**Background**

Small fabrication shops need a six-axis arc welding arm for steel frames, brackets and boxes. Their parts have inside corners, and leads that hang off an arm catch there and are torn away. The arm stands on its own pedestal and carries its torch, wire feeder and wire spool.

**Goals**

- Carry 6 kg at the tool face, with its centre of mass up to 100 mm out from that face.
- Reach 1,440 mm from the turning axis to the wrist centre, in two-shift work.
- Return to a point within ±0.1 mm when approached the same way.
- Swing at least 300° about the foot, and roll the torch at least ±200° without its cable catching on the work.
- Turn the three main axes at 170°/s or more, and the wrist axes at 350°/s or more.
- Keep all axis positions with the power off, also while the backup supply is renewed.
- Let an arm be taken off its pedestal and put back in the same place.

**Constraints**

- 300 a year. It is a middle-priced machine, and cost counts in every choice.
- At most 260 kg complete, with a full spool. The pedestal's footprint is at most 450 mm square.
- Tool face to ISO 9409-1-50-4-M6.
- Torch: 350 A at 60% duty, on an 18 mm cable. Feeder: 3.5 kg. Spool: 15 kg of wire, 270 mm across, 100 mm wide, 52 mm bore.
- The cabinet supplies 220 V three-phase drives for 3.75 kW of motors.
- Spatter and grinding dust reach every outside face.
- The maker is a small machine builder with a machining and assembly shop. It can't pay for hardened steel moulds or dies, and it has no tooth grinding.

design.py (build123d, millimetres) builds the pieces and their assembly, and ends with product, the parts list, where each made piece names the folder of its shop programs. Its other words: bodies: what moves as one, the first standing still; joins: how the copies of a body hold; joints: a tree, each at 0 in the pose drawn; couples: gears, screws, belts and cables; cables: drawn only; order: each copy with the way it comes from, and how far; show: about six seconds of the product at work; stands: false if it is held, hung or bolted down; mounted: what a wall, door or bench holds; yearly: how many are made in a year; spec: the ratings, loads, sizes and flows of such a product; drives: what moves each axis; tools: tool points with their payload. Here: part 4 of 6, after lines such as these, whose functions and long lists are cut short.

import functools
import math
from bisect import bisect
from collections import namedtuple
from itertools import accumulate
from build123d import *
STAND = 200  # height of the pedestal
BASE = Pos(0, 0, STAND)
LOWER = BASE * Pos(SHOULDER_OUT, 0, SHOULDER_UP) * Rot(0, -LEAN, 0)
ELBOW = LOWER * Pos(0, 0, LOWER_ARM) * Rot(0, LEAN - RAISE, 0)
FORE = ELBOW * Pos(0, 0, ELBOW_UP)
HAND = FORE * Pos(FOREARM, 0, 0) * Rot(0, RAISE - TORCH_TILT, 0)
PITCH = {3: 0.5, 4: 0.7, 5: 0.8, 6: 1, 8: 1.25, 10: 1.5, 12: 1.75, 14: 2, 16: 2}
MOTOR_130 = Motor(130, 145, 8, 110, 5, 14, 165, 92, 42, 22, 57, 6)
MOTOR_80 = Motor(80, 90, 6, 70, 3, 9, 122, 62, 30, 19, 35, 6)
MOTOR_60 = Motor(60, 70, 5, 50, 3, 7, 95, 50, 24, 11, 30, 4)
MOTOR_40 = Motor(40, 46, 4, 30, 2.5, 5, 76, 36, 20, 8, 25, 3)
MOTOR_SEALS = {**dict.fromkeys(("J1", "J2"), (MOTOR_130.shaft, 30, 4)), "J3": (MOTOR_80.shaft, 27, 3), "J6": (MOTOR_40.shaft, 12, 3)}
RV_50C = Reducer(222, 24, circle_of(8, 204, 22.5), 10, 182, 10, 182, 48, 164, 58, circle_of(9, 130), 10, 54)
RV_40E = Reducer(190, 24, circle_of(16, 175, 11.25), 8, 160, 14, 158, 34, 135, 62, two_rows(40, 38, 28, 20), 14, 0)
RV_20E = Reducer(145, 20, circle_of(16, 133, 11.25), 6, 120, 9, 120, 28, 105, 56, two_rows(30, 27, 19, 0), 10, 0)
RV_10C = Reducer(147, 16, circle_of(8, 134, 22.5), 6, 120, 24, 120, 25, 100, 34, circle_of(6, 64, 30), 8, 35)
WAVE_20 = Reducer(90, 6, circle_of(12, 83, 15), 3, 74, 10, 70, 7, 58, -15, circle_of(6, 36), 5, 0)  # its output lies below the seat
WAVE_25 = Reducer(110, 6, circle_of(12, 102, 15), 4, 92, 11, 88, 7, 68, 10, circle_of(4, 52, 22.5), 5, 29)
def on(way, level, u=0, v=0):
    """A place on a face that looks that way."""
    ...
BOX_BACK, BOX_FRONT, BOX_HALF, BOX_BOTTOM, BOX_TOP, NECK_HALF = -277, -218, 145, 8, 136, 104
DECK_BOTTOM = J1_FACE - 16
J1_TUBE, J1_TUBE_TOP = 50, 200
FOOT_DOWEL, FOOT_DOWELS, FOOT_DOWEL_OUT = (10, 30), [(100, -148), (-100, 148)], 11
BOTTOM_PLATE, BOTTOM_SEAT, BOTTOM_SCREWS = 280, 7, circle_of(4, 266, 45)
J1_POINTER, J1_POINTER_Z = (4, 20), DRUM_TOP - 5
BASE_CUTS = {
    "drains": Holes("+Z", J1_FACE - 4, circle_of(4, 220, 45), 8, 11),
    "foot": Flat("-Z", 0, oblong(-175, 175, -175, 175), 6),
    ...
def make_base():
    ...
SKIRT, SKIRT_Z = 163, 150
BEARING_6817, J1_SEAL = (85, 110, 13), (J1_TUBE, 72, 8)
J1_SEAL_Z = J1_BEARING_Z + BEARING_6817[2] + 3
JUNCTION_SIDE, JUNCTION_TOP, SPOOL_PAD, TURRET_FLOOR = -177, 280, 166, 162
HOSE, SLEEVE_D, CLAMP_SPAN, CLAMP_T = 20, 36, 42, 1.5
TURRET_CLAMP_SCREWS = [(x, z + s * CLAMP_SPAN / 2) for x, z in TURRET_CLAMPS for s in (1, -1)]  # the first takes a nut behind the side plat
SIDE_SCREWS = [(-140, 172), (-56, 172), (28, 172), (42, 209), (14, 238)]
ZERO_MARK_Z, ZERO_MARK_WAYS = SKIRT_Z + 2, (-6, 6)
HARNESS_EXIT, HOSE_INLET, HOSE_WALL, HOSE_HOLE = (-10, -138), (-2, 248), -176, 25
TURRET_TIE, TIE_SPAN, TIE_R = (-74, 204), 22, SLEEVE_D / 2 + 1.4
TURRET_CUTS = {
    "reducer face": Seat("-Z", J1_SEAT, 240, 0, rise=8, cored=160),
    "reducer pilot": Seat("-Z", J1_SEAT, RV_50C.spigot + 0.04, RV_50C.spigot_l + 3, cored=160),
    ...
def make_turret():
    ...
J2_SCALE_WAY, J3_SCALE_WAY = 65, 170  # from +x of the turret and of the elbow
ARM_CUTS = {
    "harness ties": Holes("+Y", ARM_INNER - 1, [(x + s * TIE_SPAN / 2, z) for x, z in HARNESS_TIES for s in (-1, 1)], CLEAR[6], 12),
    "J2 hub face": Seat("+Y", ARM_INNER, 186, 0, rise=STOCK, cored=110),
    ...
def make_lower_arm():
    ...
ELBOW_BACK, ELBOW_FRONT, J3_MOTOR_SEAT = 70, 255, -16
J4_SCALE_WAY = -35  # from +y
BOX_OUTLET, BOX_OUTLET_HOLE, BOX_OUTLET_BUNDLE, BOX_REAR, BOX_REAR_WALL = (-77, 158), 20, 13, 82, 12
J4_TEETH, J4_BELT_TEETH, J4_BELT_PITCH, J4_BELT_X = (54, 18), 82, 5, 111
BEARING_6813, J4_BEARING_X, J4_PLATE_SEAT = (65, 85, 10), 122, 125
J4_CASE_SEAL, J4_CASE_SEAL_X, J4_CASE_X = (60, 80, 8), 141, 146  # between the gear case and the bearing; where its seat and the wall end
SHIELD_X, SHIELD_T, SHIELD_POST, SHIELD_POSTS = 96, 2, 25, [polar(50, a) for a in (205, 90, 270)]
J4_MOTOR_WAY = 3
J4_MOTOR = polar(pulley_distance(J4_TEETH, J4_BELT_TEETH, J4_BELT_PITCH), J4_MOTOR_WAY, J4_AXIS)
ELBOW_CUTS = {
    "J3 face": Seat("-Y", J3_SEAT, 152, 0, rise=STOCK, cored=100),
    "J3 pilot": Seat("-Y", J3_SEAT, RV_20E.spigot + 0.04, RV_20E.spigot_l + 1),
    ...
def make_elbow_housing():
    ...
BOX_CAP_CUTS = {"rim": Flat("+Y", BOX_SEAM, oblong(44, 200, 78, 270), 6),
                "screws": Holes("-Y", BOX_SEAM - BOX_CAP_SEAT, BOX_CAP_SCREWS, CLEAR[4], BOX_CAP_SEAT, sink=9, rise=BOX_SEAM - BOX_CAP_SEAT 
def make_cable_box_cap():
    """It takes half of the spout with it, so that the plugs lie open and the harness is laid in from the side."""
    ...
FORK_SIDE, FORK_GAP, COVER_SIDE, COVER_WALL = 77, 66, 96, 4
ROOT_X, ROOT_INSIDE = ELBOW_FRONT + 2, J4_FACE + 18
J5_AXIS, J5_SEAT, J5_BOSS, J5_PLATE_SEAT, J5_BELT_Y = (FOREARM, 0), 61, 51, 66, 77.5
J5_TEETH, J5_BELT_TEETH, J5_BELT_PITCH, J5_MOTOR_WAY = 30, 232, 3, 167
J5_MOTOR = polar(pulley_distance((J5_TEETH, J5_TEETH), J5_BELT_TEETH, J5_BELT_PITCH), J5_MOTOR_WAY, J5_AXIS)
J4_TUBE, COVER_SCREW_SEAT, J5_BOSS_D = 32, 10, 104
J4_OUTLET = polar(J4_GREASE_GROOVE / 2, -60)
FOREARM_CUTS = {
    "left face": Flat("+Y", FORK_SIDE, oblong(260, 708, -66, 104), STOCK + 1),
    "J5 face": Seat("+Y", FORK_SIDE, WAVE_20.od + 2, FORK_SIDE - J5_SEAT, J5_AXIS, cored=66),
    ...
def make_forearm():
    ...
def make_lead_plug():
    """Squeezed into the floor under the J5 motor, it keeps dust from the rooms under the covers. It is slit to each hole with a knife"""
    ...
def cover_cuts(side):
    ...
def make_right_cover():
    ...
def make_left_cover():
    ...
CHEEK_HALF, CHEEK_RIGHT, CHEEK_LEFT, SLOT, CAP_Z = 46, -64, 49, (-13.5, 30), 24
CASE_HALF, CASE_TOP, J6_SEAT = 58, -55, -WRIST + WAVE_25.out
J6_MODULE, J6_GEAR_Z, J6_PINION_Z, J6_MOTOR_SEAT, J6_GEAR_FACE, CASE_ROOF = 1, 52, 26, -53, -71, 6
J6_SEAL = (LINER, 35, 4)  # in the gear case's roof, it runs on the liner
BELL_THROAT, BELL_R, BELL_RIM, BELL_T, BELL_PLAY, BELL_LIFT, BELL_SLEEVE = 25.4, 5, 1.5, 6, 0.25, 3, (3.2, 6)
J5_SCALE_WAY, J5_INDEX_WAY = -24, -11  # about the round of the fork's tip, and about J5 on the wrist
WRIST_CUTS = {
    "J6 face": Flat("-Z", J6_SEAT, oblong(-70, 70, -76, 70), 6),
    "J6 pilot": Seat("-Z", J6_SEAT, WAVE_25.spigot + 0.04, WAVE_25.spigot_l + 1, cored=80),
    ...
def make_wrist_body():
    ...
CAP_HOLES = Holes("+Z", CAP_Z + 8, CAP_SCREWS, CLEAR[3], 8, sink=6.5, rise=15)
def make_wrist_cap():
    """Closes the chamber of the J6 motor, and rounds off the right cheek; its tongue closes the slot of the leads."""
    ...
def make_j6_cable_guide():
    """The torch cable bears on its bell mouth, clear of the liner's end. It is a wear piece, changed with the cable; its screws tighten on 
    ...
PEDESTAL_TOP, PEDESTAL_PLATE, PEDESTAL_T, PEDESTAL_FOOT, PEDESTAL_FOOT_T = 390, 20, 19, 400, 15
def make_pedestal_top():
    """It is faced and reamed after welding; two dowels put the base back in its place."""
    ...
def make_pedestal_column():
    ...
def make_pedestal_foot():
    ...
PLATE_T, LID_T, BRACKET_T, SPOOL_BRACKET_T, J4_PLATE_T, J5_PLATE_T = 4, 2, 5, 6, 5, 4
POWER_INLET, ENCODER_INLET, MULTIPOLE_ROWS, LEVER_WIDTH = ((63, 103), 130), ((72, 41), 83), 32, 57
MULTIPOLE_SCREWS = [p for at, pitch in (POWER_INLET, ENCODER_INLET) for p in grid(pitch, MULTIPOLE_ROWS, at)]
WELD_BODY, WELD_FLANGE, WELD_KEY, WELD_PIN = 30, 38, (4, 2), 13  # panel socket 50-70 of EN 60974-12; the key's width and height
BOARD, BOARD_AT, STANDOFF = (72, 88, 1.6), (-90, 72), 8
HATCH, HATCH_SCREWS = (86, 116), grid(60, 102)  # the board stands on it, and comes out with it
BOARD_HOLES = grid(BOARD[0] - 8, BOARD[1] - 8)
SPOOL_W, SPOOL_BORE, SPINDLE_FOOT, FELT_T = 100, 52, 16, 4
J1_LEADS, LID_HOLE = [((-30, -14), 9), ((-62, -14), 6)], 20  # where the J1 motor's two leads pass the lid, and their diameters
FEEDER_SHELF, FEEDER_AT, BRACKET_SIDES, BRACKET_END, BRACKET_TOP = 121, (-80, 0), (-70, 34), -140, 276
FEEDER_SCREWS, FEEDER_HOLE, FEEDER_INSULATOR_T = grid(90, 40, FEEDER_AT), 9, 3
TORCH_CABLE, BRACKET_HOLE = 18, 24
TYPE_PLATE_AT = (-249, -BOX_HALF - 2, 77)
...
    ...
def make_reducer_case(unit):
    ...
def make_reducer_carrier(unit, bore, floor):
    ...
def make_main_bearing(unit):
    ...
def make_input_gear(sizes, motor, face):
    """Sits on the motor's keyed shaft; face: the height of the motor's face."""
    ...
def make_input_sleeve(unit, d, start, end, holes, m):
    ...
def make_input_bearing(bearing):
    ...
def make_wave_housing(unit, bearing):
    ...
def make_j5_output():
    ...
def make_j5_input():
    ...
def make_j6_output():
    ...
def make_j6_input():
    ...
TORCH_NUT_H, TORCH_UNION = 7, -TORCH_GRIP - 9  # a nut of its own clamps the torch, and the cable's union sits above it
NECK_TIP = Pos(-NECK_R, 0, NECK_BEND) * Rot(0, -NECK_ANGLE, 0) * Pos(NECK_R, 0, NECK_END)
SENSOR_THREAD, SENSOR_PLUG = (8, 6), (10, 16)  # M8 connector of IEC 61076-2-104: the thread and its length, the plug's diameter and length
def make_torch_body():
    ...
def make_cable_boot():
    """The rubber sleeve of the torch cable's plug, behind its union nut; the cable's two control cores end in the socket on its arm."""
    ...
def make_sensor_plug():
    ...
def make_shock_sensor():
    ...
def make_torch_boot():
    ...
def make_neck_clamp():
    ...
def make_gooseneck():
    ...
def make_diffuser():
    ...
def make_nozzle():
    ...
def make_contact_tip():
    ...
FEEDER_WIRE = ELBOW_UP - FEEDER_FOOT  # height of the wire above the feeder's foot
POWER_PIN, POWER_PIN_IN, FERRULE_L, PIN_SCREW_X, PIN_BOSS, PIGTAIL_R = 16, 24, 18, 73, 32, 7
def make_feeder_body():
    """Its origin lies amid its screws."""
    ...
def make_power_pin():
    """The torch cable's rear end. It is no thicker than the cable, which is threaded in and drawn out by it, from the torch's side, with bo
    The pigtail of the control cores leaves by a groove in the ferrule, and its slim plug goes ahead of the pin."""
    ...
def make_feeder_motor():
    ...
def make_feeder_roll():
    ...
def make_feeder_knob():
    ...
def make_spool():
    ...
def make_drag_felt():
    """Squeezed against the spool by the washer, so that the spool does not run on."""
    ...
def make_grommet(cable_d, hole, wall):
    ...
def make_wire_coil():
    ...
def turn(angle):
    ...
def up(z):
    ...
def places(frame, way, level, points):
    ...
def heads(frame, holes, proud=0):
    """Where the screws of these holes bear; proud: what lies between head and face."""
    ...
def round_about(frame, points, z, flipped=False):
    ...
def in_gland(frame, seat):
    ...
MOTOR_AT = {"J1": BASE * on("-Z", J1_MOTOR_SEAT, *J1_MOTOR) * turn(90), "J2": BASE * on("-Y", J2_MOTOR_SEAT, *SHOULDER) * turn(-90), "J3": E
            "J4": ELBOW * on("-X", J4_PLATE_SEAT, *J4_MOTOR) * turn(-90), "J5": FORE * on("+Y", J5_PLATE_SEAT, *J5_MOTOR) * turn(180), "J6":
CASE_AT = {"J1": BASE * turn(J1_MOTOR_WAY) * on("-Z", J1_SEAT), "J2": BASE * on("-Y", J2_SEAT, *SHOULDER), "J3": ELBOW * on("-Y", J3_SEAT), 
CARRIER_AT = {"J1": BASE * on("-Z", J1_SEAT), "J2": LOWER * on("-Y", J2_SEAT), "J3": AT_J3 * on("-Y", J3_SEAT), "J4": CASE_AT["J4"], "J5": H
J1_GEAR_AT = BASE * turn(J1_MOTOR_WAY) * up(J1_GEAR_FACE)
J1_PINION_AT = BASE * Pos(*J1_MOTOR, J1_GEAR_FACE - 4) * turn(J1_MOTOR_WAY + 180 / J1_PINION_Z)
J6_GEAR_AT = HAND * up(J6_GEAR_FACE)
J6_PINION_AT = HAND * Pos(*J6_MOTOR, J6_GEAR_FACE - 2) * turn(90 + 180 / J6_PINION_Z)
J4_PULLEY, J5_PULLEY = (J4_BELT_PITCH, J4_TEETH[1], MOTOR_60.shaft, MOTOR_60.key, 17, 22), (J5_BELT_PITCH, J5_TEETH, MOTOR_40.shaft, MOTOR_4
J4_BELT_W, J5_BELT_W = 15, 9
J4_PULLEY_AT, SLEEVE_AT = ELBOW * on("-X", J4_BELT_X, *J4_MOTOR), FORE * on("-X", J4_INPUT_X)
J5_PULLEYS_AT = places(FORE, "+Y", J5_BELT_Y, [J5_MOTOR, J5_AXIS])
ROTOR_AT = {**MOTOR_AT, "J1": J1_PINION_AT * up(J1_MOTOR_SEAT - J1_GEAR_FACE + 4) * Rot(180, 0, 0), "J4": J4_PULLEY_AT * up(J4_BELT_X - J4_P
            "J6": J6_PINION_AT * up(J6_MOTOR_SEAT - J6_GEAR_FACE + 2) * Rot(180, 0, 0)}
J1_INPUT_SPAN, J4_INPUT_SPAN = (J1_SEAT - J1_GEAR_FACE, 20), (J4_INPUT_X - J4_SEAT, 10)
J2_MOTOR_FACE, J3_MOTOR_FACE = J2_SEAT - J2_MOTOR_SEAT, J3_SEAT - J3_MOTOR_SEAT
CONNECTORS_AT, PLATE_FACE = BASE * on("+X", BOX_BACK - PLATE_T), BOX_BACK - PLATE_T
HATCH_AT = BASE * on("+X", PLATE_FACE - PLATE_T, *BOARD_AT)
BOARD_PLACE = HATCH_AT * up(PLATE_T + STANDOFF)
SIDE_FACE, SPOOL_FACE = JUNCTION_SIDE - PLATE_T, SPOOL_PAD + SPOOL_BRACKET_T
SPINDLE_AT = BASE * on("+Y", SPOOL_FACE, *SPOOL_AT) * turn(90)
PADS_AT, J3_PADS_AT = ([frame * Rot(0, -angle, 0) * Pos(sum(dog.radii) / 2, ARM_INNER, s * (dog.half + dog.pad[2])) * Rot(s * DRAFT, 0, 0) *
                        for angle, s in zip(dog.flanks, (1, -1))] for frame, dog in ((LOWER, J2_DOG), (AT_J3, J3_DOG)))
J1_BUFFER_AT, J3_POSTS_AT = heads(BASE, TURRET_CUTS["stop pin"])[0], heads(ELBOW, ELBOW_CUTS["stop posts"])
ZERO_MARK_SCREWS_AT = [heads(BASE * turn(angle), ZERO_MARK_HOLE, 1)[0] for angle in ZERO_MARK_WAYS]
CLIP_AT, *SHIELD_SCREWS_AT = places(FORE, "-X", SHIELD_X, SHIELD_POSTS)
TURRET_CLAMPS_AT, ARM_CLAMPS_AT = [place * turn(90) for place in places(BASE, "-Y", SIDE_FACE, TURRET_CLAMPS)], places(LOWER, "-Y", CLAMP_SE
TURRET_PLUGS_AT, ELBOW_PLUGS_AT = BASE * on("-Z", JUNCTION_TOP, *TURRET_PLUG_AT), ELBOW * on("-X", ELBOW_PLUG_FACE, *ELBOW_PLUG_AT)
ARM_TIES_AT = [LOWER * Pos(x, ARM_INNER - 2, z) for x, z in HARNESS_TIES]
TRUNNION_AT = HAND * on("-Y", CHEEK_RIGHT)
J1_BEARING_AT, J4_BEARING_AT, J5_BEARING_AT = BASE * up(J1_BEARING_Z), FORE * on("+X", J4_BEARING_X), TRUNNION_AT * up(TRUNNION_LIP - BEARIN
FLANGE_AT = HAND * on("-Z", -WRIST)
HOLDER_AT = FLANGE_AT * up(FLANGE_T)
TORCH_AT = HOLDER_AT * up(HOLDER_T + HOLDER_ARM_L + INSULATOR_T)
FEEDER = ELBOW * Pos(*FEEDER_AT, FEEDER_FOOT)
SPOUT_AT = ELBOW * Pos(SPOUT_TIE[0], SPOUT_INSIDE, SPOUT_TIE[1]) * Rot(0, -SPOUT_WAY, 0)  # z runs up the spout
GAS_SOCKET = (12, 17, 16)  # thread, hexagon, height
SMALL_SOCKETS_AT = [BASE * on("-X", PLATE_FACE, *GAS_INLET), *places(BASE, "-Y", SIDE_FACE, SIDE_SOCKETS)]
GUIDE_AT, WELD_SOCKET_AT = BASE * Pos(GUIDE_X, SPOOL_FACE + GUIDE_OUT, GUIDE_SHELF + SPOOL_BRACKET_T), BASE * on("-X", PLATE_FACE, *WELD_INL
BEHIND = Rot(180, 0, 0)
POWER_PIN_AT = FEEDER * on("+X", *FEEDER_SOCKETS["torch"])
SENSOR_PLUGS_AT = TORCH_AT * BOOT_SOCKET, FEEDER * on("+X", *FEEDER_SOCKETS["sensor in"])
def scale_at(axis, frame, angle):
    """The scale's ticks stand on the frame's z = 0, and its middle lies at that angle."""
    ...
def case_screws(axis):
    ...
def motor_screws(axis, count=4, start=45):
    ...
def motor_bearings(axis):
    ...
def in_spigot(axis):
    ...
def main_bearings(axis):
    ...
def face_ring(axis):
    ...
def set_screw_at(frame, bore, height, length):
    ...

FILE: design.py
# The reducers' screws are 12.9, the others 8.8. Those without a locking washer go in with medium thread lock, the grease plugs with sealant; neither is drawn
# name: body, thread, length, places
SCREWS = {
    "Foot screw": ("base", 16, 45, heads(BASE, BASE_CUTS["foot holes"], 3)),
    "Connector plate screw": ("base", 5, 12, heads(BASE, BASE_CUTS["plate screws"], PLATE_T)),
    "Bottom plate screw": ("base", 4, 10, heads(BASE, BASE_CUTS["bottom screws"], LID_T)),
    "Earth screw": ("base", 5, 10, heads(BASE, BASE_CUTS["earth screw"])),
    "Earth lead screw": ("base", 5, 10, heads(BASE, BASE_CUTS["earth lead screw"])),
    "Multipole screw": ("base", 4, 8, places(BASE, "-X", PLATE_FACE - 4, MULTIPOLE_SCREWS)),
    "Board screw": ("base", 3, 6, round_about(BOARD_PLACE, BOARD_HOLES, BOARD[2])),
    "Hatch screw": ("base", 4, 8, round_about(HATCH_AT, HATCH_SCREWS, 0, True)),
    "J1 carrier screw": ("base", 10, 35, heads(BASE, BASE_CUTS["carrier screws"])),
    "J1 case screw": ("turret", 10, 40, case_screws("J1")),
    "J1 gear screw": ("J1 input", 5, 20, heads(J1_GEAR_AT, J1_GEAR_HOLES)),
    "J1 motor screw": ("turret", 8, 25, motor_screws("J1")),
    "Zero mark screw": ("turret", 3, 6, ZERO_MARK_SCREWS_AT),
    "J2 case screw": ("turret", 8, 40, case_screws("J2")),
    "J2 motor screw": ("turret", 8, 25, motor_screws("J2")),
    "J2 input screw": ("J2 rotor", 6, 45, [CASE_AT["J2"] * up(J2_INPUT[1])]),
    "Side plate screw": ("turret", 5, 12, places(BASE, "-Y", SIDE_FACE, SIDE_SCREWS)),
    "Turret clamp screw": ("turret", 5, 12, places(BASE, "-Y", SIDE_FACE - CLAMP_T, TURRET_CLAMP_SCREWS)),
    "Lid screw": ("turret", 5, 8, heads(BASE, TURRET_CUTS["lid screws"], LID_T)),
    "Turret plug screw": ("turret", 5, 12, places(BASE, "+Z", JUNCTION_TOP + LID_T, TURRET_PLUG_SCREWS)),
    "Spool bracket screw": ("turret", 8, 20, heads(BASE, TURRET_CUTS["spool bracket screws"], SPOOL_BRACKET_T)),
    "Spindle screw": ("turret", 8, 20, heads(SPINDLE_AT, SPINDLE_CUTS["bracket screws"], SPOOL_BRACKET_T)),
    "Drag screw": ("turret", 8, 20, [SPINDLE_AT * up(SPINDLE_L + PLATE_T)]),
    "J2 carrier screw": ("lower arm", 14, 50, heads(LOWER, ARM_CUTS["J2 carrier screws"])),
    "J3 carrier screw": ("lower arm", 10, 45, heads(LOWER, ARM_CUTS["J3 carrier screws"])),
    "Arm clamp screw": ("lower arm", 5, 12, heads(LOWER, ARM_CUTS["clamp screws"], CLAMP_T)),
    "J3 case screw": ("elbow", 6, 35, case_screws("J3")),
    "J3 motor screw": ("elbow", 6, 20, motor_screws("J3")),
    "J3 input screw": ("J3 rotor", 6, 55, [CASE_AT["J3"] * up(J3_INPUT[1])]),
    "Elbow plug screw": ("elbow", 5, 16, heads(ELBOW, ELBOW_CUTS["box screws"])),
    "Box cap screw": ("elbow", 4, 25, heads(ELBOW, BOX_CAP_CUTS["screws"])),
    "J4 case screw": ("elbow", 6, 30, case_screws("J4")),
    "J4 sleeve screw": ("J4 input", 4, 16, round_about(SLEEVE_AT, J4_INPUT_HOLES, SLEEVE_HOLES.depth)),
    "J4 plate screw": ("elbow", 5, 16, heads(ELBOW, ELBOW_CUTS["motor plate screws"], J4_PLATE_T)),
    "J4 motor screw": ("elbow", 5, 12, motor_screws("J4")),
    "Shield screw": ("elbow", 4, 10, [CLIP_AT * up(CLIP_FOOT), *SHIELD_SCREWS_AT]),
    "Elbow cover screw": ("elbow", 4, 10, heads(ELBOW, ELBOW_CUTS["cover screws"], LID_T)),
    "Feeder bracket screw": ("elbow", 6, 20, heads(ELBOW, ELBOW_CUTS["bracket screws"], LID_T + BRACKET_T)),
    "Feeder screw": ("elbow", 6, 20, places(ELBOW, "-Z", FEEDER_SHELF - FEEDER_INSULATOR_T, FEEDER_SCREWS)),
    "J4 carrier screw": ("forearm", 8, 30, places(FORE, "+X", ROOT_INSIDE, RV_10C.out_holes)),
    "J5 case screw": ("forearm", 3, 16, case_screws("J5")),
    "J5 plate screw": ("forearm", 4, 10, heads(FORE, FOREARM_CUTS["motor plate screws"], J5_PLATE_T)),
    "J5 motor screw": ("forearm", 4, 10, motor_screws("J5", 2, 135)),
    "Right cover screw": ("forearm", 4, 16, heads(FORE, cover_cuts(-1)["screws"])),
    "Left cover screw": ("forearm", 4, 16, heads(FORE, cover_cuts(1)["screws"])),
    "J5 output screw": ("wrist", 5, 25, places(HAND, "-Y", SLOT[1], WAVE_20.out_holes)),
    "Trunnion screw": ("wrist", 4, 25, heads(TRUNNION_AT, TRUNNION_HOLES)),
    "J6 case screw": ("wrist", 4, 16, case_screws("J6")),
    "J6 gear screw": ("J6 input", 3, 10, heads(J6_GEAR_AT, J6_GEAR_HOLES)),
    "J6 motor screw": ("wrist", 4, 12, motor_screws("J6", 2, 45)),
    "Wrist cap screw": ("wrist", 3, 16, heads(HAND, CAP_HOLES)),
    "Cable guide screw": ("wrist", 3, 12, heads(HAND, WRIST_CUTS["guide screws"], BELL_T)),
    "Flange screw": ("flange", 5, 16, heads(FLANGE_AT, FLANGE_CUTS["reducer screws"])),
    "Holder screw": ("flange", 6, 25, round_about(HOLDER_AT, TOOL_SCREWS, HOLDER_T)),
    "Holder arm screw": ("flange", 5, 20, heads(HOLDER_AT, HOLDER_CUTS["arm screws"])),
}
SET_SCREWS = {
    "J1 set screw": ("J1 rotor", 6, 8, [set_screw_at(J1_PINION_AT, MOTOR_130.shaft, J1_SET_SCREW[1], 8)]),
    "J4 set screw": ("J4 rotor", 4, 5, [set_screw_at(J4_PULLEY_AT, MOTOR_60.shaft, pulley_screw(J4_PULLEY[4]), 5)]),
    "J5 motor set screw": ("J5 rotor", 4, 5, [set_screw_at(J5_PULLEYS_AT[0], MOTOR_40.shaft, pulley_screw(J5_PULLEY[4]), 5)]),
    "J5 input set screw": ("J5 input", 4, 5, [set_screw_at(J5_PULLEYS_AT[1], MOTOR_40.shaft, pulley_screw(J5_PULLEY[4]), 5)]),
    "J6 set screw": ("J6 rotor", 3, 5, [set_screw_at(J6_PINION_AT, MOTOR_40.shaft, J6_SET_SCREW[1], 5)]),
    "J1 grease plug": ("base", 12, 12, heads(BASE, BASE_CUTS["grease inlet"], 1)),
    "J1 outlet plug": ("turret", 8, 8, heads(BASE, TURRET_CUTS["J1 grease outlet"])),
    "J4 grease plug": ("elbow", 8, 8, heads(ELBOW, ELBOW_CUTS["grease inlet"])),
    "J4 outlet plug": ("forearm", 8, 8, places(FORE, "+X", ROOT_INSIDE, [J4_OUTLET])),
    "J2 outlet plug": ("turret", 8, 8, heads(BASE, TURRET_CUTS["J2 grease outlet"])),
    "J3 outlet plug": ("elbow", 8, 8, heads(ELBOW, ELBOW_CUTS["J3 grease outlet"])),
    "J6 grease plug": ("wrist", 6, 8, heads(HAND, WRIST_CUTS["grease inlet"])),
    "J6 outlet plug": ("wrist", 6, 8, heads(HAND, WRIST_CUTS["grease outlet"])),
    "Power pin screw": ("elbow", 6, 8, [FEEDER * Pos(PIN_SCREW_X, 0, FEEDER_WIRE + POWER_PIN / 2 + 8)]),
}
# screw: its washer, what that is sold as, bore, outside, thickness
WASHERS = {
    "J2 carrier screw": ("J2 sealing washer", "hardened washer with a bonded NBR lip", 14.7, 24, 2.5),
    "J3 carrier screw": ("J3 sealing washer", "hardened washer with a bonded NBR lip", 10.7, 18, 1.6),
    "J4 carrier screw": ("J4 carrier washer", "hardened washer with a bonded NBR lip", 8.7, 16, 1.6),
    "J5 output screw": ("J5 output washer", "hardened washer ISO 7089 300 HV", 5.3, 10, 1),
    "Cable guide screw": ("Cable guide washer", "large washer ISO 7093", 3.2, 9, 0.8),
    "Side plate screw": ("Side plate lock washer", "wedge lock washer pair", 5.4, 9, 1.8),
    "Lid screw": ("Lid contact washer", "toothed contact washer DIN 6798", 5.3, 10, 0.6),
    "Spool bracket screw": ("Spool bracket lock washer", "wedge lock washer pair", 8.7, 13.5, 2.5),
    "Spindle screw": ("Spindle lock washer", "wedge lock washer pair", 8.7, 13.5, 2.5),
    "Drag screw": ("Drag lock washer", "wedge lock washer pair", 8.7, 13.5, 2.5),
    "Earth screw": ("Earth washer", "toothed contact washer DIN 6798", 5.3, 10, 0.6),
    "Earth lead screw": ("Earth lead washer", "toothed contact washer DIN 6798", 5.3, 10, 0.6),
    "Hatch screw": ("Hatch washer", "toothed contact washer DIN 6798", 4.3, 8, 0.5),
    "Multipole screw": ("Multipole washer", "toothed contact washer DIN 6798", 4.3, 8, 0.5),
}


def screws(name):
    _, m, length, where = SCREWS.get(name) or SET_SCREWS[name]
    lift = WASHERS[name][-1] if name in WASHERS else 0
    return [(place * up(lift), (make_cap_screw if name in SCREWS else make_set_screw)(m, length)) for place in where]


def washers(name):
    return [(place, make_washer(*WASHERS[name][2:])) for place in SCREWS[name][-1]]


if __name__ == "__main__":
    assembly = Compound(children=[
        Pos(0, 0, 0) * make_pedestal_foot(),  # Pedestal foot-1
        up(PEDESTAL_FOOT_T) * make_pedestal_column(),  # Pedestal column-1
        up(STAND - PEDESTAL_T) * make_pedestal_top(),  # Pedestal top-1
        BASE * make_base(),  # Base-1
        *[place * make_washer(17, 30, 3) for place in heads(BASE, BASE_CUTS["foot holes"])],  # Foot washer
        BASE * up(DECK_BOTTOM) * make_j1_guard_tube(),  # J1 guard tube-1
        *[BASE * on(way, z) * make_tube_bush(J1_TUBE, J1_TUBE_WALL) for way, z in (("-Z", J1_TUBE_TOP), ("+Z", DECK_BOTTOM - 3))],  # J1 tube bush
        BASE * on("+X", TRUNK_CLAMP_X) * make_cable_clamp(),  # Cable clamp-1
        BASE * up(BOTTOM_SEAT - LID_T) * make_bottom_plate(),  # Bottom plate-1
        *[place * make_dowel(*FOOT_DOWEL) for place in round_about(BASE, FOOT_DOWELS, FOOT_DOWEL_OUT - FOOT_DOWEL[1])],  # Foot dowel
        BASE * on("-X", SKIRT + 1, 0, J1_POINTER_Z) * make_dowel(*J1_POINTER),  # J1 pointer-1
        CONNECTORS_AT * make_connector_plate(),  # Connector plate-1
        BASE * on("-X", PLATE_FACE, *POWER_INLET[0]) * make_multipole(POWER_INLET[1]),  # Multipole connector-1
        BASE * on("-X", PLATE_FACE, *ENCODER_INLET[0]) * make_multipole(ENCODER_INLET[1]),  # Encoder connector-1
        WELD_SOCKET_AT * make_welding_socket(),  # Welding socket-1
        WELD_SOCKET_AT * up(-PLATE_T) * BEHIND * make_panel_nut(WELD_BODY, 36),  # Welding socket nut-1
        SMALL_SOCKETS_AT[0] * make_panel_socket(*GAS_SOCKET),  # Gas inlet-1
        SMALL_SOCKETS_AT[0] * up(-PLATE_T) * BEHIND * make_panel_nut(*GAS_SOCKET[:2]),  # Gas inlet nut-1
        HATCH_AT * make_battery_hatch(),  # Battery hatch-1
        *[place * make_standoff(*BOARD_POST) for place in round_about(HATCH_AT, BOARD_HOLES, PLATE_T)],  # Standoff
        BOARD_PLACE * make_battery_board(),  # Battery board-1
        BASE * Pos(*TYPE_PLATE_AT[:2], BOX_BOTTOM) * Rot(-1, 0, 0) * on("-Y", 0, 0, TYPE_PLATE_AT[2]) * make_type_plate(),  # Type plate-1
        BASE * make_turret(),  # Turret-1
        scale_at("J1", BASE * up(ZERO_MARK_Z), 0) * make_zero_mark(),  # Zero mark-1

        scale_at("J2", CASE_AT["J2"] * up(RV_40E.flange - 1) * BEHIND, -J2_SCALE_WAY) * make_j2_scale(),  # J2 scale-1
        scale_at("J3", CASE_AT["J3"] * up(RV_20E.flange - 1) * BEHIND, -J3_SCALE_WAY) * make_j3_scale(),  # J3 scale-1
        scale_at("J4", FORE * on("-X", ELBOW_FRONT - 0.5), -J4_SCALE_WAY) * make_j4_scale(),  # J4 scale-1
        *[scale_at("J5", FORE * on("-+"[s > 0] + "Y", s * (FORK_GAP + 0.5), *NOSE_CENTRE), -s * J5_SCALE_WAY) * make_j5_scale() for s in (-1, 1)],  # J5 scale
        HAND * on("+X", CASE_HALF + 1, -SCALES["J6"][1] / 2, J6_SEAT + 0.5) * make_j6_scale(),  # J6 scale-1
        CASE_AT["J1"] * make_reducer_case(RV_50C),  # J1 reducer case-1
        CARRIER_AT["J1"] * make_reducer_carrier(RV_50C, J1_INPUT, J1_INPUT_SPAN[1]),  # J1 reducer carrier-1
        *[place * make_main_bearing(RV_50C) for place in main_bearings("J1")],  # J1 main bearing
        CASE_AT["J1"] * make_input_sleeve(RV_50C, J1_INPUT, *J1_INPUT_SPAN, J1_INPUT_HOLES, 5),  # J1 reducer input-1
        in_gland(BASE, TURRET_CUTS["reducer gland"]) * make_o_ring(RV_50C.spigot),  # J1 case O-ring-1
        face_ring("J1") * make_o_ring(face_ring_bore(RV_50C)),  # J1 carrier O-ring-1
        J1_GEAR_AT * make_j1_gear(),  # J1 centre gear-1
        J1_BEARING_AT * make_bearing_ring(BEARING_6817, False),  # J1 bearing inner ring-1
        J1_BEARING_AT * make_bearing_ring(BEARING_6817, True),  # J1 bearing outer ring-1
        BASE * up(J1_SEAL_Z) * make_lip_seal(J1_SEAL),  # J1 lip seal-1
        J1_PINION_AT * make_j1_pinion(),  # J1 pinion-1
        in_gland(BASE, TURRET_CUTS["J1 motor gland"]) * make_o_ring(MOTOR_130.spigot),  # J1 motor O-ring-1
        J1_BUFFER_AT * make_j1_stop_pin(),  # J1 stop pin-1
        J1_BUFFER_AT * make_stop_sleeve(),  # J1 stop buffer-1
        CASE_AT["J2"] * make_reducer_case(RV_40E),  # J2 reducer case-1
        CARRIER_AT["J2"] * make_reducer_carrier(RV_40E, J2_INPUT[0], J2_MOTOR_FACE + MOTOR_130.shaft_l + 3),  # J2 reducer carrier-1
        *[place * make_main_bearing(RV_40E) for place in main_bearings("J2")],  # J2 main bearing
        CASE_AT["J2"] * turn(-90) * make_input_gear(J2_INPUT, MOTOR_130, J2_MOTOR_FACE),  # J2 reducer input-1
        in_gland(BASE, TURRET_CUTS["J2 gland"]) * make_o_ring(RV_40E.spigot),  # J2 case O-ring-1
        face_ring("J2") * make_o_ring(face_ring_bore(RV_40E)),  # J2 carrier O-ring-1
        in_gland(BASE, TURRET_CUTS["J2 motor gland"]) * make_o_ring(MOTOR_130.spigot),  # J2 motor O-ring-1
        BASE * on("-Y", JUNCTION_SIDE) * make_side_plate(),  # Side plate-1
        *[place * make_panel_socket(*GAS_SOCKET) for place in SMALL_SOCKETS_AT[1:]],  # Side socket
        *[place * up(-PLATE_T) * BEHIND * make_panel_nut(*GAS_SOCKET[:2]) for place in SMALL_SOCKETS_AT[1:]],  # Side socket nut
        *[place * make_saddle_clamp() for place in TURRET_CLAMPS_AT],  # Turret hose clamp
        BASE * on("+Y", JUNCTION_SIDE, *TURRET_CLAMP_SCREWS[0]) * make_lock_nut(),  # Turret clamp nut-1
        BASE * on("-X", HOSE_WALL, *HOSE_INLET) * BEHIND * make_grommet(HOSE, HOSE_HOLE, 12),  # Hose grommet-1
        BASE * Location(Plane((TURRET_TIE[0], SIDE_FACE, TURRET_TIE[1]), (0, 0, 1), (1, 0, 0))) * make_cable_tie(PLATE_T, 0, -PLATE_T - TIE_R),  # Turret cable tie-1
        BASE * up(JUNCTION_TOP) * make_turret_lid(),  # Turret lid-1
        BASE * Pos(*J1_LEADS[0][0], JUNCTION_TOP) * make_grommet(J1_LEADS[0][1], LID_HOLE, LID_T),  # Motor lead grommet-1
        BASE * Pos(*J1_LEADS[1][0], JUNCTION_TOP) * make_grommet(J1_LEADS[1][1], LID_HOLE, LID_T),  # Encoder lead grommet-1
        TURRET_PLUGS_AT * make_turret_plug_block(),  # Turret plug block-1
        *[place * turn(angle) * make_eye_bolt() for place, angle in zip(heads(BASE, TURRET_CUTS["eye bolts"]), (52, 90))],  # Eye bolt
        BASE * on("-Y", SPOOL_FACE) * make_spool_bracket(),  # Spool bracket-1
        SPINDLE_AT * make_spool_spindle(),  # Spool spindle-1
        SPINDLE_AT * up(SPINDLE_FOOT) * make_spool(),  # Wire spool-1
        SPINDLE_AT * up(SPINDLE_FOOT) * make_wire_coil(),  # Welding wire-1
        SPINDLE_AT * up(SPINDLE_L - FELT_T) * make_drag_felt(),  # Drag felt-1
        SPINDLE_AT * up(SPINDLE_L) * make_spool_washer(),  # Spool washer-1
        GUIDE_AT * make_wire_guide(),  # Wire guide-1
        GUIDE_AT * up(-SPOOL_BRACKET_T) * BEHIND * make_panel_nut(*GAS_SOCKET[:2]),  # Wire guide nut-1
        LOWER * make_lower_arm(),  # Lower arm-1
        *[place * make_grease_plug() for place in heads(LOWER, ARM_CUTS["grease plugs"])],  # Grease plug
        *[place * make_stop_pad() for place in PADS_AT],  # Stop pad
        *[place * make_j3_stop_pad() for place in J3_PADS_AT],  # J3 stop pad
        *[place * make_saddle_clamp() for place in ARM_CLAMPS_AT],  # Arm hose clamp
        ARM_TIES_AT[0] * make_cable_tie(12, 34, -55),  # Lower cable tie-1
        ARM_TIES_AT[1] * make_cable_tie(12, 6, -45),  # Upper cable tie-1
        ELBOW * make_elbow_housing(),  # Elbow housing-1
        CASE_AT["J3"] * make_reducer_case(RV_20E),  # J3 reducer case-1
        CARRIER_AT["J3"] * make_reducer_carrier(RV_20E, J3_INPUT[0], J3_MOTOR_FACE + MOTOR_80.shaft_l + 3),  # J3 reducer carrier-1
        *[place * make_main_bearing(RV_20E) for place in main_bearings("J3")],  # J3 main bearing
        CASE_AT["J3"] * turn(-90) * make_input_gear(J3_INPUT, MOTOR_80, J3_MOTOR_FACE),  # J3 reducer input-1
        in_gland(ELBOW, ELBOW_CUTS["J3 gland"]) * make_o_ring(RV_20E.spigot),  # J3 case O-ring-1
        face_ring("J3") * make_o_ring(face_ring_bore(RV_20E)),  # J3 carrier O-ring-1
        in_gland(ELBOW, ELBOW_CUTS["J3 motor gland"]) * make_o_ring(MOTOR_80.spigot),  # J3 motor O-ring-1
        *[place * make_j3_stop_post() for place in J3_POSTS_AT],  # J3 stop post
        ELBOW_PLUGS_AT * make_elbow_plug_block(),  # Elbow plug block-1
        ELBOW * make_cable_box_cap(),  # Cable box cap-1
        ELBOW * on("+X", BOX_REAR, *BOX_OUTLET) * make_grommet(BOX_OUTLET_BUNDLE, BOX_OUTLET_HOLE, BOX_REAR_WALL),  # Feeder lead grommet-1
        CASE_AT["J4"] * make_reducer_case(RV_10C),  # J4 reducer case-1
        CARRIER_AT["J4"] * make_reducer_carrier(RV_10C, J4_INPUT, J4_INPUT_SPAN[1]),  # J4 reducer carrier-1
        *[place * make_main_bearing(RV_10C) for place in main_bearings("J4")],  # J4 main bearing
        CASE_AT["J4"] * make_input_sleeve(RV_10C, J4_INPUT, *J4_INPUT_SPAN, J4_INPUT_HOLES, 4),  # J4 reducer input-1
        in_gland(ELBOW, ELBOW_CUTS["J4 gland"]) * make_o_ring(RV_10C.spigot),  # J4 case O-ring-1
        face_ring("J4") * make_o_ring(face_ring_bore(RV_10C)),  # J4 carrier O-ring-1
        SLEEVE_AT * make_j4_pulley_sleeve(),  # J4 pulley sleeve-1
        SLEEVE_AT * up(J4_SEAL_Z) * make_lip_seal(J4_SEAL),  # J4 lip seal-1
        SLEEVE_AT * up(WEAR_SLEEVE_Z) * make_washer(*WEAR_SLEEVE),  # J4 wear sleeve-1
        FORE * on("-X", J4_CASE_SEAL_X) * make_lip_seal(J4_CASE_SEAL),  # J4 case seal-1
        J4_BEARING_AT * make_bearing_ring(BEARING_6813, False),  # J4 bearing inner ring-1
        J4_BEARING_AT * make_bearing_ring(BEARING_6813, True),  # J4 bearing outer ring-1
        ELBOW * on("-X", J4_PLATE_SEAT, *J4_MOTOR) * make_j4_motor_plate(),  # J4 motor plate-1
        J4_PULLEY_AT * make_pulley(*J4_PULLEY),  # J4 motor pulley-1
        FORE * on("+X", J4_BELT_X - J4_BELT_W / 2) * turn(J4_MOTOR_WAY) * make_belt(J4_BELT_PITCH, J4_TEETH, J4_BELT_TEETH, J4_BELT_W),  # J4 belt-1
        *[place * make_standoff(*LEAD_POST) for place in heads(ELBOW, ELBOW_CUTS["shield posts"])],  # Shield post
        FORE * on("+X", SHIELD_X) * make_lead_shield(),  # Lead shield-1
        CLIP_AT * make_lead_clip(),  # Lead clip-1
        ELBOW * on("+X", ELBOW_BACK - LID_T) * make_elbow_cover(),  # Elbow cover-1
        ELBOW * make_feeder_bracket(),  # Feeder bracket-1
        FORE * on("-X", ELBOW_BACK) * make_grommet(TORCH_CABLE, BRACKET_HOLE, LID_T + BRACKET_T),  # Torch cable grommet-1
        SPOUT_AT * make_cable_tie(5.5, 0, -5.5 - TIE_R),  # Elbow cable tie-1
        *[place * make_feeder_insulator() for way, z in (("+Z", FEEDER_SHELF + BRACKET_T), ("-Z", FEEDER_SHELF)) for place in places(ELBOW, way, z, FEEDER_SCREWS)],  # Feeder insulator
        FEEDER * make_feeder_body(),  # Feeder body-1
        POWER_PIN_AT * make_power_pin(),  # Power pin-1
        SENSOR_PLUGS_AT[1] * make_sensor_plug(),  # Pigtail plug-1
        FEEDER * on("+Y", 32, -8, 46) * make_feeder_motor(),  # Feeder motor-1
        *[place * make_feeder_roll() for place in places(FEEDER, "-Y", -8, [(-22, 61), (20, 61)])],  # Feeder roll
        FEEDER * on("+Z", 86, -50, -20) * make_feeder_knob(),  # Feeder knob-1
        FORE * make_forearm(),  # Forearm-1
        FORE * make_lead_plug(),  # Lead plug-1
        FORE * on("-X", ROOT_INSIDE) * make_j4_guard_tube(),  # J4 guard tube-1
        *[FORE * on(way, x) * make_tube_bush(J4_TUBE, J4_TUBE_WALL) for way, x in (("-X", ROOT_INSIDE), ("+X", ROOT_INSIDE - J4_TUBE_L))],  # J4 tube bush
        FORE * make_right_cover(),  # Right cover-1
        FORE * make_left_cover(),  # Left cover-1
        CASE_AT["J5"] * make_wave_housing(WAVE_20, J5_INPUT_BEARING),  # J5 reducer case-1
        CARRIER_AT["J5"] * make_j5_output(),  # J5 reducer output-1
        CASE_AT["J5"] * make_j5_input(),  # J5 reducer input-1
        CASE_AT["J5"] * make_input_bearing(J5_INPUT_BEARING),  # J5 input bearing-1
        CASE_AT["J5"] * make_input_bearing(J5_PILOT_BEARING),  # J5 pilot bearing-1
        FORE * on("-Y", J5_PLATE_SEAT + J5_PLATE_T, *J5_MOTOR) * make_j5_motor_plate(),  # J5 motor plate-1
        J5_PULLEYS_AT[0] * make_pulley(*J5_PULLEY),  # J5 motor pulley-1
        J5_PULLEYS_AT[1] * make_pulley(*J5_PULLEY),  # J5 input pulley-1
        FORE * on("-Y", J5_BELT_Y + J5_BELT_W / 2, *J5_AXIS) * turn(J5_MOTOR_WAY) * make_belt(J5_BELT_PITCH, (J5_TEETH, J5_TEETH), J5_BELT_TEETH, J5_BELT_W),  # J5 belt-1
        HAND * make_wrist_body(),  # Wrist body-1
        HAND * make_wrist_cap(),  # Wrist cap-1
        TRUNNION_AT * make_trunnion(),  # Trunnion-1
        J5_BEARING_AT * make_bearing_ring(BEARING_6813, False),  # J5 bearing inner ring-1
        J5_BEARING_AT * make_bearing_ring(BEARING_6813, True),  # J5 bearing outer ring-1
        CASE_AT["J6"] * make_wave_housing(WAVE_25, J6_INPUT_BEARING),  # J6 reducer case-1
        CARRIER_AT["J6"] * make_j6_output(),  # J6 reducer output-1
        CASE_AT["J6"] * make_j6_input(),  # J6 reducer input-1
        CASE_AT["J6"] * make_input_bearing(J6_INPUT_BEARING),  # J6 input bearing-1
        CASE_AT["J6"] * make_input_bearing(J6_PILOT_BEARING),  # J6 pilot bearing-1
        in_gland(HAND, WRIST_CUTS["J6 gland"]) * make_o_ring(WAVE_25.spigot),  # J6 case O-ring-1
        in_gland(HAND, WRIST_CUTS["motor gland"]) * make_o_ring(MOTOR_40.spigot),  # J6 motor O-ring-1
        J6_GEAR_AT * make_j6_gear(),  # J6 centre gear-1
        J6_PINION_AT * make_j6_pinion(),  # J6 pinion-1
        HAND * up(CASE_TOP) * make_j6_cable_guide(),  # J6 cable guide-1
        *[place * make_washer(*BELL_SLEEVE, BELL_T) for place in heads(HAND, WRIST_CUTS["guide screws"])],  # Cable guide sleeve
        FLANGE_AT * on("-Z", LINER_SEAT) * make_j6_liner(),  # J6 liner-1
        FLANGE_AT * make_tool_flange(),  # Tool flange-1
        HAND * up(CASE_TOP - CASE_ROOF) * make_lip_seal(J6_SEAL),  # J6 lip seal-1
        HOLDER_AT * Pos(*TOOL_DOWEL, -10) * make_dowel(6, 20),  # Tool dowel-1
        HOLDER_AT * make_holder_plate(),  # Holder plate-1
        *[place * make_dowel(*HOLDER_DOWEL) for place in round_about(HOLDER_AT, HOLDER_DOWELS, HOLDER_T + HOLDER_DOWEL_OUT - HOLDER_DOWEL[1])],  # Holder dowel
        HOLDER_AT * up(HOLDER_T) * make_holder_arm(),  # Holder arm-1
        TORCH_AT * make_torch_body(),  # Torch body-1
        *[TORCH_AT * place * make_torch_insulator() for place in (up(-INSULATOR_T) * BEHIND, up(INSULATOR_T - TORCH_GRIP))],  # Torch insulator
        TORCH_AT * on("+X", TORCH_KEY_R[0], 0, -TORCH_GRIP / 2) * turn(90) * make_torch_key(),  # Torch key-1
        TORCH_AT * up(-TORCH_GRIP) * BEHIND * make_panel_nut(TORCH_SHANK, 30, TORCH_NUT_H),  # Torch clamp nut-1
        TORCH_AT * up(TORCH_UNION) * BEHIND * make_panel_nut(TORCH_SHANK, 30, 10),  # Torch nut-1
        TORCH_AT * make_cable_boot(),  # Torch cable boot-1
        TORCH_AT * make_shock_sensor(),  # Shock sensor-1
        SENSOR_PLUGS_AT[0] * make_sensor_plug(),  # Sensor plug-1
        TORCH_AT * make_torch_boot(),  # Torch boot-1
        TORCH_AT * make_neck_clamp(),  # Neck clamp-1
        TORCH_AT * make_gooseneck(),  # Gooseneck-1
        TORCH_AT * NECK_TIP * make_diffuser(),  # Gas diffuser-1
        TORCH_AT * NECK_TIP * make_contact_tip(),  # Contact tip-1
        TORCH_AT * NECK_TIP * make_nozzle(),  # Gas nozzle-1
        MOTOR_AT["J1"] * make_motor_housing(MOTOR_130, MOTOR_SEALS["J1"]),  # J1 motor housing-1
        in_spigot("J1") * make_lip_seal(MOTOR_SEALS["J1"]),  # J1 motor seal-1
        MOTOR_AT["J1"] * make_motor_stator(MOTOR_130),  # J1 motor stator-1
        ROTOR_AT["J1"] * make_motor_rotor(MOTOR_130),  # J1 motor rotor-1
        *[place * make_motor_bearing(MOTOR_130) for place in motor_bearings("J1")],  # J1 motor bearing
        MOTOR_AT["J1"] * make_motor_brake(MOTOR_130),  # J1 motor brake-1
        MOTOR_AT["J1"] * make_motor_encoder(MOTOR_130),  # J1 motor encoder-1
        MOTOR_AT["J2"] * make_motor_housing(MOTOR_130, MOTOR_SEALS["J2"]),  # J2 motor housing-1
        in_spigot("J2") * make_lip_seal(MOTOR_SEALS["J2"]),  # J2 motor seal-1
        MOTOR_AT["J2"] * make_motor_stator(MOTOR_130),  # J2 motor stator-1
        ROTOR_AT["J2"] * make_motor_rotor(MOTOR_130),  # J2 motor rotor-1
        *[place * make_motor_bearing(MOTOR_130) for place in motor_bearings("J2")],  # J2 motor bearing
        MOTOR_AT["J2"] * make_motor_brake(MOTOR_130),  # J2 motor brake-1
        MOTOR_AT["J2"] * make_motor_encoder(MOTOR_130),  # J2 motor encoder-1
        MOTOR_AT["J3"] * make_motor_housing(MOTOR_80, MOTOR_SEALS["J3"]),  # J3 motor housing-1
        in_spigot("J3") * make_lip_seal(MOTOR_SEALS["J3"]),  # J3 motor seal-1
        MOTOR_AT["J3"] * make_motor_stator(MOTOR_80),  # J3 motor stator-1
        ROTOR_AT["J3"] * make_motor_rotor(MOTOR_80),  # J3 motor rotor-1
        *[place * make_motor_bearing(MOTOR_80) for place in motor_bearings("J3")],  # J3 motor bearing

        MOTOR_AT["J3"] * make_motor_brake(MOTOR_80),  # J3 motor brake-1
        MOTOR_AT["J3"] * make_motor_encoder(MOTOR_80),  # J3 motor encoder-1
        MOTOR_AT["J4"] * make_motor_housing(MOTOR_60),  # J4 motor housing-1
        MOTOR_AT["J4"] * make_motor_stator(MOTOR_60),  # J4 motor stator-1
        ROTOR_AT["J4"] * make_motor_rotor(MOTOR_60),  # J4 motor rotor-1
        *[place * make_motor_bearing(MOTOR_60) for place in motor_bearings("J4")],  # J4 motor bearing
        MOTOR_AT["J4"] * make_motor_brake(MOTOR_60),  # J4 motor brake-1
        MOTOR_AT["J4"] * make_motor_encoder(MOTOR_60),  # J4 motor encoder-1
        MOTOR_AT["J5"] * make_motor_housing(MOTOR_40),  # J5 motor housing-1
        MOTOR_AT["J5"] * make_motor_stator(MOTOR_40),  # J5 motor stator-1
        ROTOR_AT["J5"] * make_motor_rotor(MOTOR_40),  # J5 motor rotor-1
        *[place * make_motor_bearing(MOTOR_40) for place in motor_bearings("J5")],  # J5 motor bearing
        MOTOR_AT["J5"] * make_motor_brake(MOTOR_40),  # J5 motor brake-1
        MOTOR_AT["J5"] * make_motor_encoder(MOTOR_40),  # J5 motor encoder-1
        MOTOR_AT["J6"] * make_motor_housing(MOTOR_40, MOTOR_SEALS["J6"]),  # J6 motor housing-1
        in_spigot("J6") * make_lip_seal(MOTOR_SEALS["J6"]),  # J6 motor seal-1
        MOTOR_AT["J6"] * make_motor_stator(MOTOR_40),  # J6 motor stator-1
        ROTOR_AT["J6"] * make_motor_rotor(MOTOR_40),  # J6 motor rotor-1
        *[place * make_motor_bearing(MOTOR_40) for place in motor_bearings("J6")],  # J6 motor bearing
        MOTOR_AT["J6"] * make_motor_brake(MOTOR_40),  # J6 motor brake-1
        MOTOR_AT["J6"] * make_motor_encoder(MOTOR_40),  # J6 motor encoder-1
        *[place * washer for place, washer in washers("J2 carrier screw")],  # J2 sealing washer
        *[place * washer for place, washer in washers("J3 carrier screw")],  # J3 sealing washer
        *[place * washer for place, washer in washers("J4 carrier screw")],  # J4 carrier washer
        *[place * washer for place, washer in washers("J5 output screw")],  # J5 output washer
        *[place * washer for place, washer in washers("Cable guide screw")],  # Cable guide washer
        *[place * washer for place, washer in washers("Side plate screw")],  # Side plate lock washer
        *[place * washer for place, washer in washers("Lid screw")],  # Lid contact washer
        *[place * washer for place, washer in washers("Spool bracket screw")],  # Spool bracket lock washer
        *[place * washer for place, washer in washers("Spindle screw")],  # Spindle lock washer
        *[place * washer for place, washer in washers("Drag screw")],  # Drag lock washer
        *[place * washer for place, washer in washers("Earth screw")],  # Earth washer
        *[place * washer for place, washer in washers("Earth lead screw")],  # Earth lead washer
        *[place * washer for place, washer in washers("Hatch screw")],  # Hatch washer
        *[place * screw for place, screw in screws("Foot screw")],  # Foot screw
        *[place * screw for place, screw in screws("Connector plate screw")],  # Connector plate screw
        *[place * screw for place, screw in screws("Bottom plate screw")],  # Bottom plate screw
        *[place * screw for place, screw in screws("Earth screw")],  # Earth screw
        *[place * screw for place, screw in screws("Earth lead screw")],  # Earth lead screw
        *[place * washer for place, washer in washers("Multipole screw")],  # Multipole washer
        *[place * screw for place, screw in screws("Multipole screw")],  # Multipole screw
        *[place * screw for place, screw in screws("Board screw")],  # Board screw
        *[place * screw for place, screw in screws("Hatch screw")],  # Hatch screw
        *[place * screw for place, screw in screws("J1 carrier screw")],  # J1 carrier screw
        *[place * screw for place, screw in screws("J1 case screw")],  # J1 case screw
        *[place * screw for place, screw in screws("J1 gear screw")],  # J1 gear screw
        *[place * screw for place, screw in screws("J1 motor screw")],  # J1 motor screw
        *[place * screw for place, screw in screws("Zero mark screw")],  # Zero mark screw
        *[place * screw for place, screw in screws("J2 case screw")],  # J2 case screw
        *[place * screw for place, screw in screws("J2 motor screw")],  # J2 motor screw
        *[place * screw for place, screw in screws("J2 input screw")],  # J2 input screw
        *[place * screw for place, screw in screws("Side plate screw")],  # Side plate screw
        *[place * screw for place, screw in screws("Turret clamp screw")],  # Turret clamp screw
        *[place * screw for place, screw in screws("Lid screw")],  # Lid screw
        *[place * screw for place, screw in screws("Turret plug screw")],  # Turret plug screw
        *[place * screw for place, screw in screws("Spool bracket screw")],  # Spool bracket screw
        *[place * screw for place, screw in screws("Spindle screw")],  # Spindle screw
        *[place * screw for place, screw in screws("Drag screw")],  # Drag screw
        *[place * screw for place, screw in screws("J2 carrier screw")],  # J2 carrier screw
        *[place * screw for place, screw in screws("J3 carrier screw")],  # J3 carrier screw
        *[place * screw for place, screw in screws("Arm clamp screw")],  # Arm clamp screw
        *[place * screw for place, screw in screws("J3 case screw")],  # J3 case screw
        *[place * screw for place, screw in screws("J3 motor screw")],  # J3 motor screw
        *[place * screw for place, screw in screws("J3 input screw")],  # J3 input screw
        *[place * screw for place, screw in screws("Elbow plug screw")],  # Elbow plug screw
        *[place * screw for place, screw in screws("Box cap screw")],  # Box cap screw
        *[place * screw for place, screw in screws("J4 case screw")],  # J4 case screw
        *[place * screw for place, screw in screws("J4 sleeve screw")],  # J4 sleeve screw
        *[place * screw for place, screw in screws("J4 plate screw")],  # J4 plate screw
        *[place * screw for place, screw in screws("J4 motor screw")],  # J4 motor screw
        *[place * screw for place, screw in screws("Shield screw")],  # Shield screw
        *[place * screw for place, screw in screws("Elbow cover screw")],  # Elbow cover screw
        *[place * screw for place, screw in screws("Feeder bracket screw")],  # Feeder bracket screw
        *[place * screw for place, screw in screws("Feeder screw")],  # Feeder screw
        *[place * screw for place, screw in screws("J4 carrier screw")],  # J4 carrier screw
        *[place * screw for place, screw in screws("J5 case screw")],  # J5 case screw
        *[place * screw for place, screw in screws("J5 plate screw")],  # J5 plate screw
        *[place * screw for place, screw in screws("J5 motor screw")],  # J5 motor screw
        *[place * screw for place, screw in screws("Right cover screw")],  # Right cover screw
        *[place * screw for place, screw in screws("Left cover screw")],  # Left cover screw
        *[place * screw for place, screw in screws("J5 output screw")],  # J5 output screw
        *[place * screw for place, screw in screws("Trunnion screw")],  # Trunnion screw
        *[place * screw for place, screw in screws("J6 case screw")],  # J6 case screw
        *[place * screw for place, screw in screws("J6 gear screw")],  # J6 gear screw
        *[place * screw for place, screw in screws("J6 motor screw")],  # J6 motor screw
        *[place * screw for place, screw in screws("Wrist cap screw")],  # Wrist cap screw
        *[place * screw for place, screw in screws("Cable guide screw")],  # Cable guide screw
        *[place * screw for place, screw in screws("Flange screw")],  # Flange screw
        *[place * screw for place, screw in screws("Holder screw")],  # Holder screw
        *[place * screw for place, screw in screws("Holder arm screw")],  # Holder arm screw
        *[place * screw for place, screw in screws("J1 set screw")],  # J1 set screw
        *[place * screw for place, screw in screws("J4 set screw")],  # J4 set screw
        *[place * screw for place, screw in screws("J5 motor set screw")],  # J5 motor set screw
        *[place * screw for place, screw in screws("J5 input set screw")],  # J5 input set screw
        *[place * screw for place, screw in screws("J6 set screw")],  # J6 set screw
        *[place * screw for place, screw in screws("J1 grease plug")],  # J1 grease plug
        *[place * screw for place, screw in screws("J1 outlet plug")],  # J1 outlet plug
        *[place * screw for place, screw in screws("J4 grease plug")],  # J4 grease plug
        *[place * screw for place, screw in screws("J4 outlet plug")],  # J4 outlet plug
        *[place * screw for place, screw in screws("J2 outlet plug")],  # J2 outlet plug
        *[place * screw for place, screw in screws("J3 outlet plug")],  # J3 outlet plug
        *[place * screw for place, screw in screws("J6 grease plug")],  # J6 grease plug
        *[place * screw for place, screw in screws("J6 outlet plug")],  # J6 outlet plug
        *[place * screw for place, screw in screws("Power pin screw")],  # Power pin screw
    ])


# ---------------------------------------------------------------- the product
BLUE, BLACK, DARK = "#1690e8 paint", "#1a1a1c paint", "blackened steel"
PIECES, BODIES = {}, {"base": []}


def copies(name, count=1):
    return [f"{name}-{k + 1}" for k in range(count)]


def enter(name, body, count, **entry):
    PIECES[name] = entry
    BODIES.setdefault(body, []).extend(copies(name, count))


def made(name, body, material, finish, count=1):
    enter(name, body, count, folder=name.lower().replace(" ", "_"), material=material, finish=finish)


def bought(name, body, sold_as, material, finish, count=1, **more):
    enter(name, body, count, bought=sold_as, material=material, finish=finish, **more)


def threads(points, m, start, end, male=False, pitch=None):
    return [{"male": male, "d": m, "pitch": pitch or PITCH[m], "from": [*at, start], "to": [*at, end]} for at in points]


def sensor_thread(place):
    """Of a socket that stands there."""
    return [{"male": True, "d": SENSOR_THREAD[0], "pitch": 1, "from": point(place), "to": point(place, 0, 0, SENSOR_THREAD[1])}]


def point(frame, *p):
    return list((frame * Pos(*p or (0, 0, 0))).position)


def heading(frame, *way):
    return list((frame * Pos(*way)).position - frame.position)


IRON, LIGHT, PLATE, GEAR_STEEL, BAR = "ductile iron", "aluminium A356", "mild steel S235", "case-hardening steel 16MnCr5", "aluminium 6061-T6"
CENTRE = [(0, 0)]
for row in (("Pedestal foot", "base", PLATE, BLACK), ("Pedestal column", "base", PLATE, BLACK), ("Pedestal top", "base", PLATE, BLACK), ("Base", "base", IRON, BLUE), ("J1 guard tube", "base", "steel C45", "steel"),
            ("Cable clamp", "base", "rubber NBR", "black rubber"), ("Bottom plate", "base", PLATE, BLACK), ("Connector plate", "base", PLATE, BLUE), ("Battery hatch", "base", PLATE, BLUE), ("Battery board", "base", "FR4", "green plastic"), ("Type plate", "base", "aluminium 5052-H32", "#25303c paint"),
            ("Turret", "turret", IRON, BLUE), ("Zero mark", "turret", "aluminium 5052-H32", "aluminium"), ("J1 centre gear", "J1 input", GEAR_STEEL, "steel"), ("J1 pinion", "J1 rotor", GEAR_STEEL, "steel"), ("Side plate", "turret", PLATE, BLACK), ("Turret lid", "turret", PLATE, BLACK),
            ("Spool bracket", "turret", PLATE, BLACK), ("Spool spindle", "turret", BAR, "aluminium"), ("Spool washer", "turret", PLATE, BLACK),
            ("Lower arm", "lower arm", LIGHT, BLUE), ("Stop pad", "lower arm", "TPU", "#1690e8 rubber", 2), ("J3 stop pad", "lower arm", "TPU", "#1690e8 rubber", 2),
            ("J1 stop pin", "turret", "alloy steel 42CrMo4", DARK), ("J3 stop post", "elbow", "alloy steel 42CrMo4", BLUE, 2), ("Lead shield", "elbow", "aluminium 5052-H32", "aluminium"),
            *[(f"{axis} scale", link, "aluminium 5052-H32", "aluminium", 1 + (axis == "J5")) for axis, link in (("J2", "turret"), ("J3", "elbow"), ("J4", "elbow"), ("J5", "forearm"), ("J6", "wrist"))],
            ("Elbow housing", "elbow", LIGHT, BLUE), ("Cable box cap", "elbow", LIGHT, BLUE), ("J4 pulley sleeve", "J4 input", BAR, "aluminium"), ("J4 motor plate", "elbow", PLATE, DARK), ("Elbow cover", "elbow", "aluminium 5052-H32", BLUE), ("Feeder bracket", "elbow", PLATE, BLACK),
            ("Forearm", "forearm", LIGHT, BLUE), ("J4 guard tube", "forearm", "steel C45", "steel"), ("Lead plug", "forearm", "rubber NBR", "black rubber"), ("Right cover", "forearm", LIGHT, BLUE), ("Left cover", "forearm", LIGHT, BLUE), ("J5 motor plate", "forearm", PLATE, DARK),
            ("Wrist body", "wrist", LIGHT, BLUE), ("Wrist cap", "wrist", "PA12", BLUE), ("Trunnion", "wrist", "steel C45", "steel"), ("J6 cable guide", "wrist", "UHMW-PE", "black plastic"), ("J6 liner", "flange", BAR, "aluminium"),
            ("J6 centre gear", "J6 input", GEAR_STEEL, "steel"), ("J6 pinion", "J6 rotor", GEAR_STEEL, "steel"),
            ("Tool flange", "flange", "steel C45", "steel"), ("Holder plate", "flange", BAR, "aluminium"), ("Holder arm", "flange", BAR, "aluminium"), ("Torch insulator", "flange", "phenolic laminate", "#2b2320 plastic", 2),
            ("Torch key", "flange", "phenolic laminate", "#2b2320 plastic")):
    made(*row)

PAINTED_OVER = ("J2 case", "J2 carrier", "J3 case", "J3 carrier", "Box cap", "J4 case", "J4 carrier", "Right cover", "Left cover", "Elbow cover", "Elbow plug", "Wrist cap", "J1 grease", "J1 outlet", "J4 grease", "J4 outlet", "J2 outlet", "J3 outlet", "J6 grease", "J6 outlet")
PLATED = ("Side plate", "Turret", "Lid", "Spool", "Spindle", "Arm clamp", "Connector", "Multipole", "Earth", "Board", "Bottom", "Hatch", "Shield", "Cable guide")
for name, (body_name, m, length, where) in {**SCREWS, **SET_SCREWS}.items():
    enter(name, body_name, len(where), bought=f"{'ISO4762' if name in SCREWS else 'ISO4026'} M{m}x{length}", finish=BLUE if name.startswith(PAINTED_OVER) else "zinc steel" if name.startswith(PLATED) else DARK)
for screw, (name, sold_as, bore, outside, thickness) in WASHERS.items():
    bought(name, SCREWS[screw][0], f"{sold_as}, {bore} x {outside} x {thickness}", "steel", BLUE if screw.startswith(PAINTED_OVER) else "zinc steel", len(SCREWS[screw][-1]))
enter("Turret clamp nut", "turret", 1, bought="ISO7040 M5", finish="zinc steel")
enter("Foot washer", "base", 4, bought="ISO7089 M16", finish="zinc steel")
enter("Tool dowel", "flange", 1, bought="ISO2338 6x20")
enter("Foot dowel", "base", 2, bought="ISO2338 {}x{}".format(*FOOT_DOWEL))
enter("Holder dowel", "flange", 2, bought="ISO2338 {}x{}".format(*HOLDER_DOWEL))
enter("J1 pointer", "base", 1, bought="ISO2338 {}x{}".format(*J1_POINTER), finish=BLUE)

# axis: the body it stands on, the body it moves, the body that carries its motor and its reducer's case, the one that carries the reducer's output
AXES = {"J1": ("base", "turret", "turret", "base"), "J2": ("turret", "lower arm", "turret", "lower arm"), "J3": ("lower arm", "elbow", "elbow", "lower arm"),
        "J4": ("elbow", "forearm", "elbow", "forearm"), "J5": ("forearm", "wrist", "forearm", "wrist"), "J6": ("wrist", "flange", "wrist", "flange")}
MOTOR_DATA = {130: ("1.3 kW 5 N m 4000 rpm", 8, 9200), 80: ("750 W 2.4 N m 5000 rpm", 3.2, 3300), 60: ("200 W 0.64 N m 6000 rpm", 1.3, 1400), 40: ("100 W 0.32 N m 6000 rpm", 0.32, 650)}  # power, rated torque and top speed; brake; grams
MOTOR_PARTS = {"housing": (0.26, "aluminium", BLACK), "stator": (0, "steel", "copper"), "rotor": (0, "steel", "steel"), "bearing": (0, "steel", "steel"), "brake": (0.1, "steel", DARK), "encoder": (0.04, "aluminium", BLACK)}  # share of the mass, where it is not solid
SEALED_MOTOR_PARTS = {**MOTOR_PARTS, "seal": (0, "rubber NBR", "black rubber")}
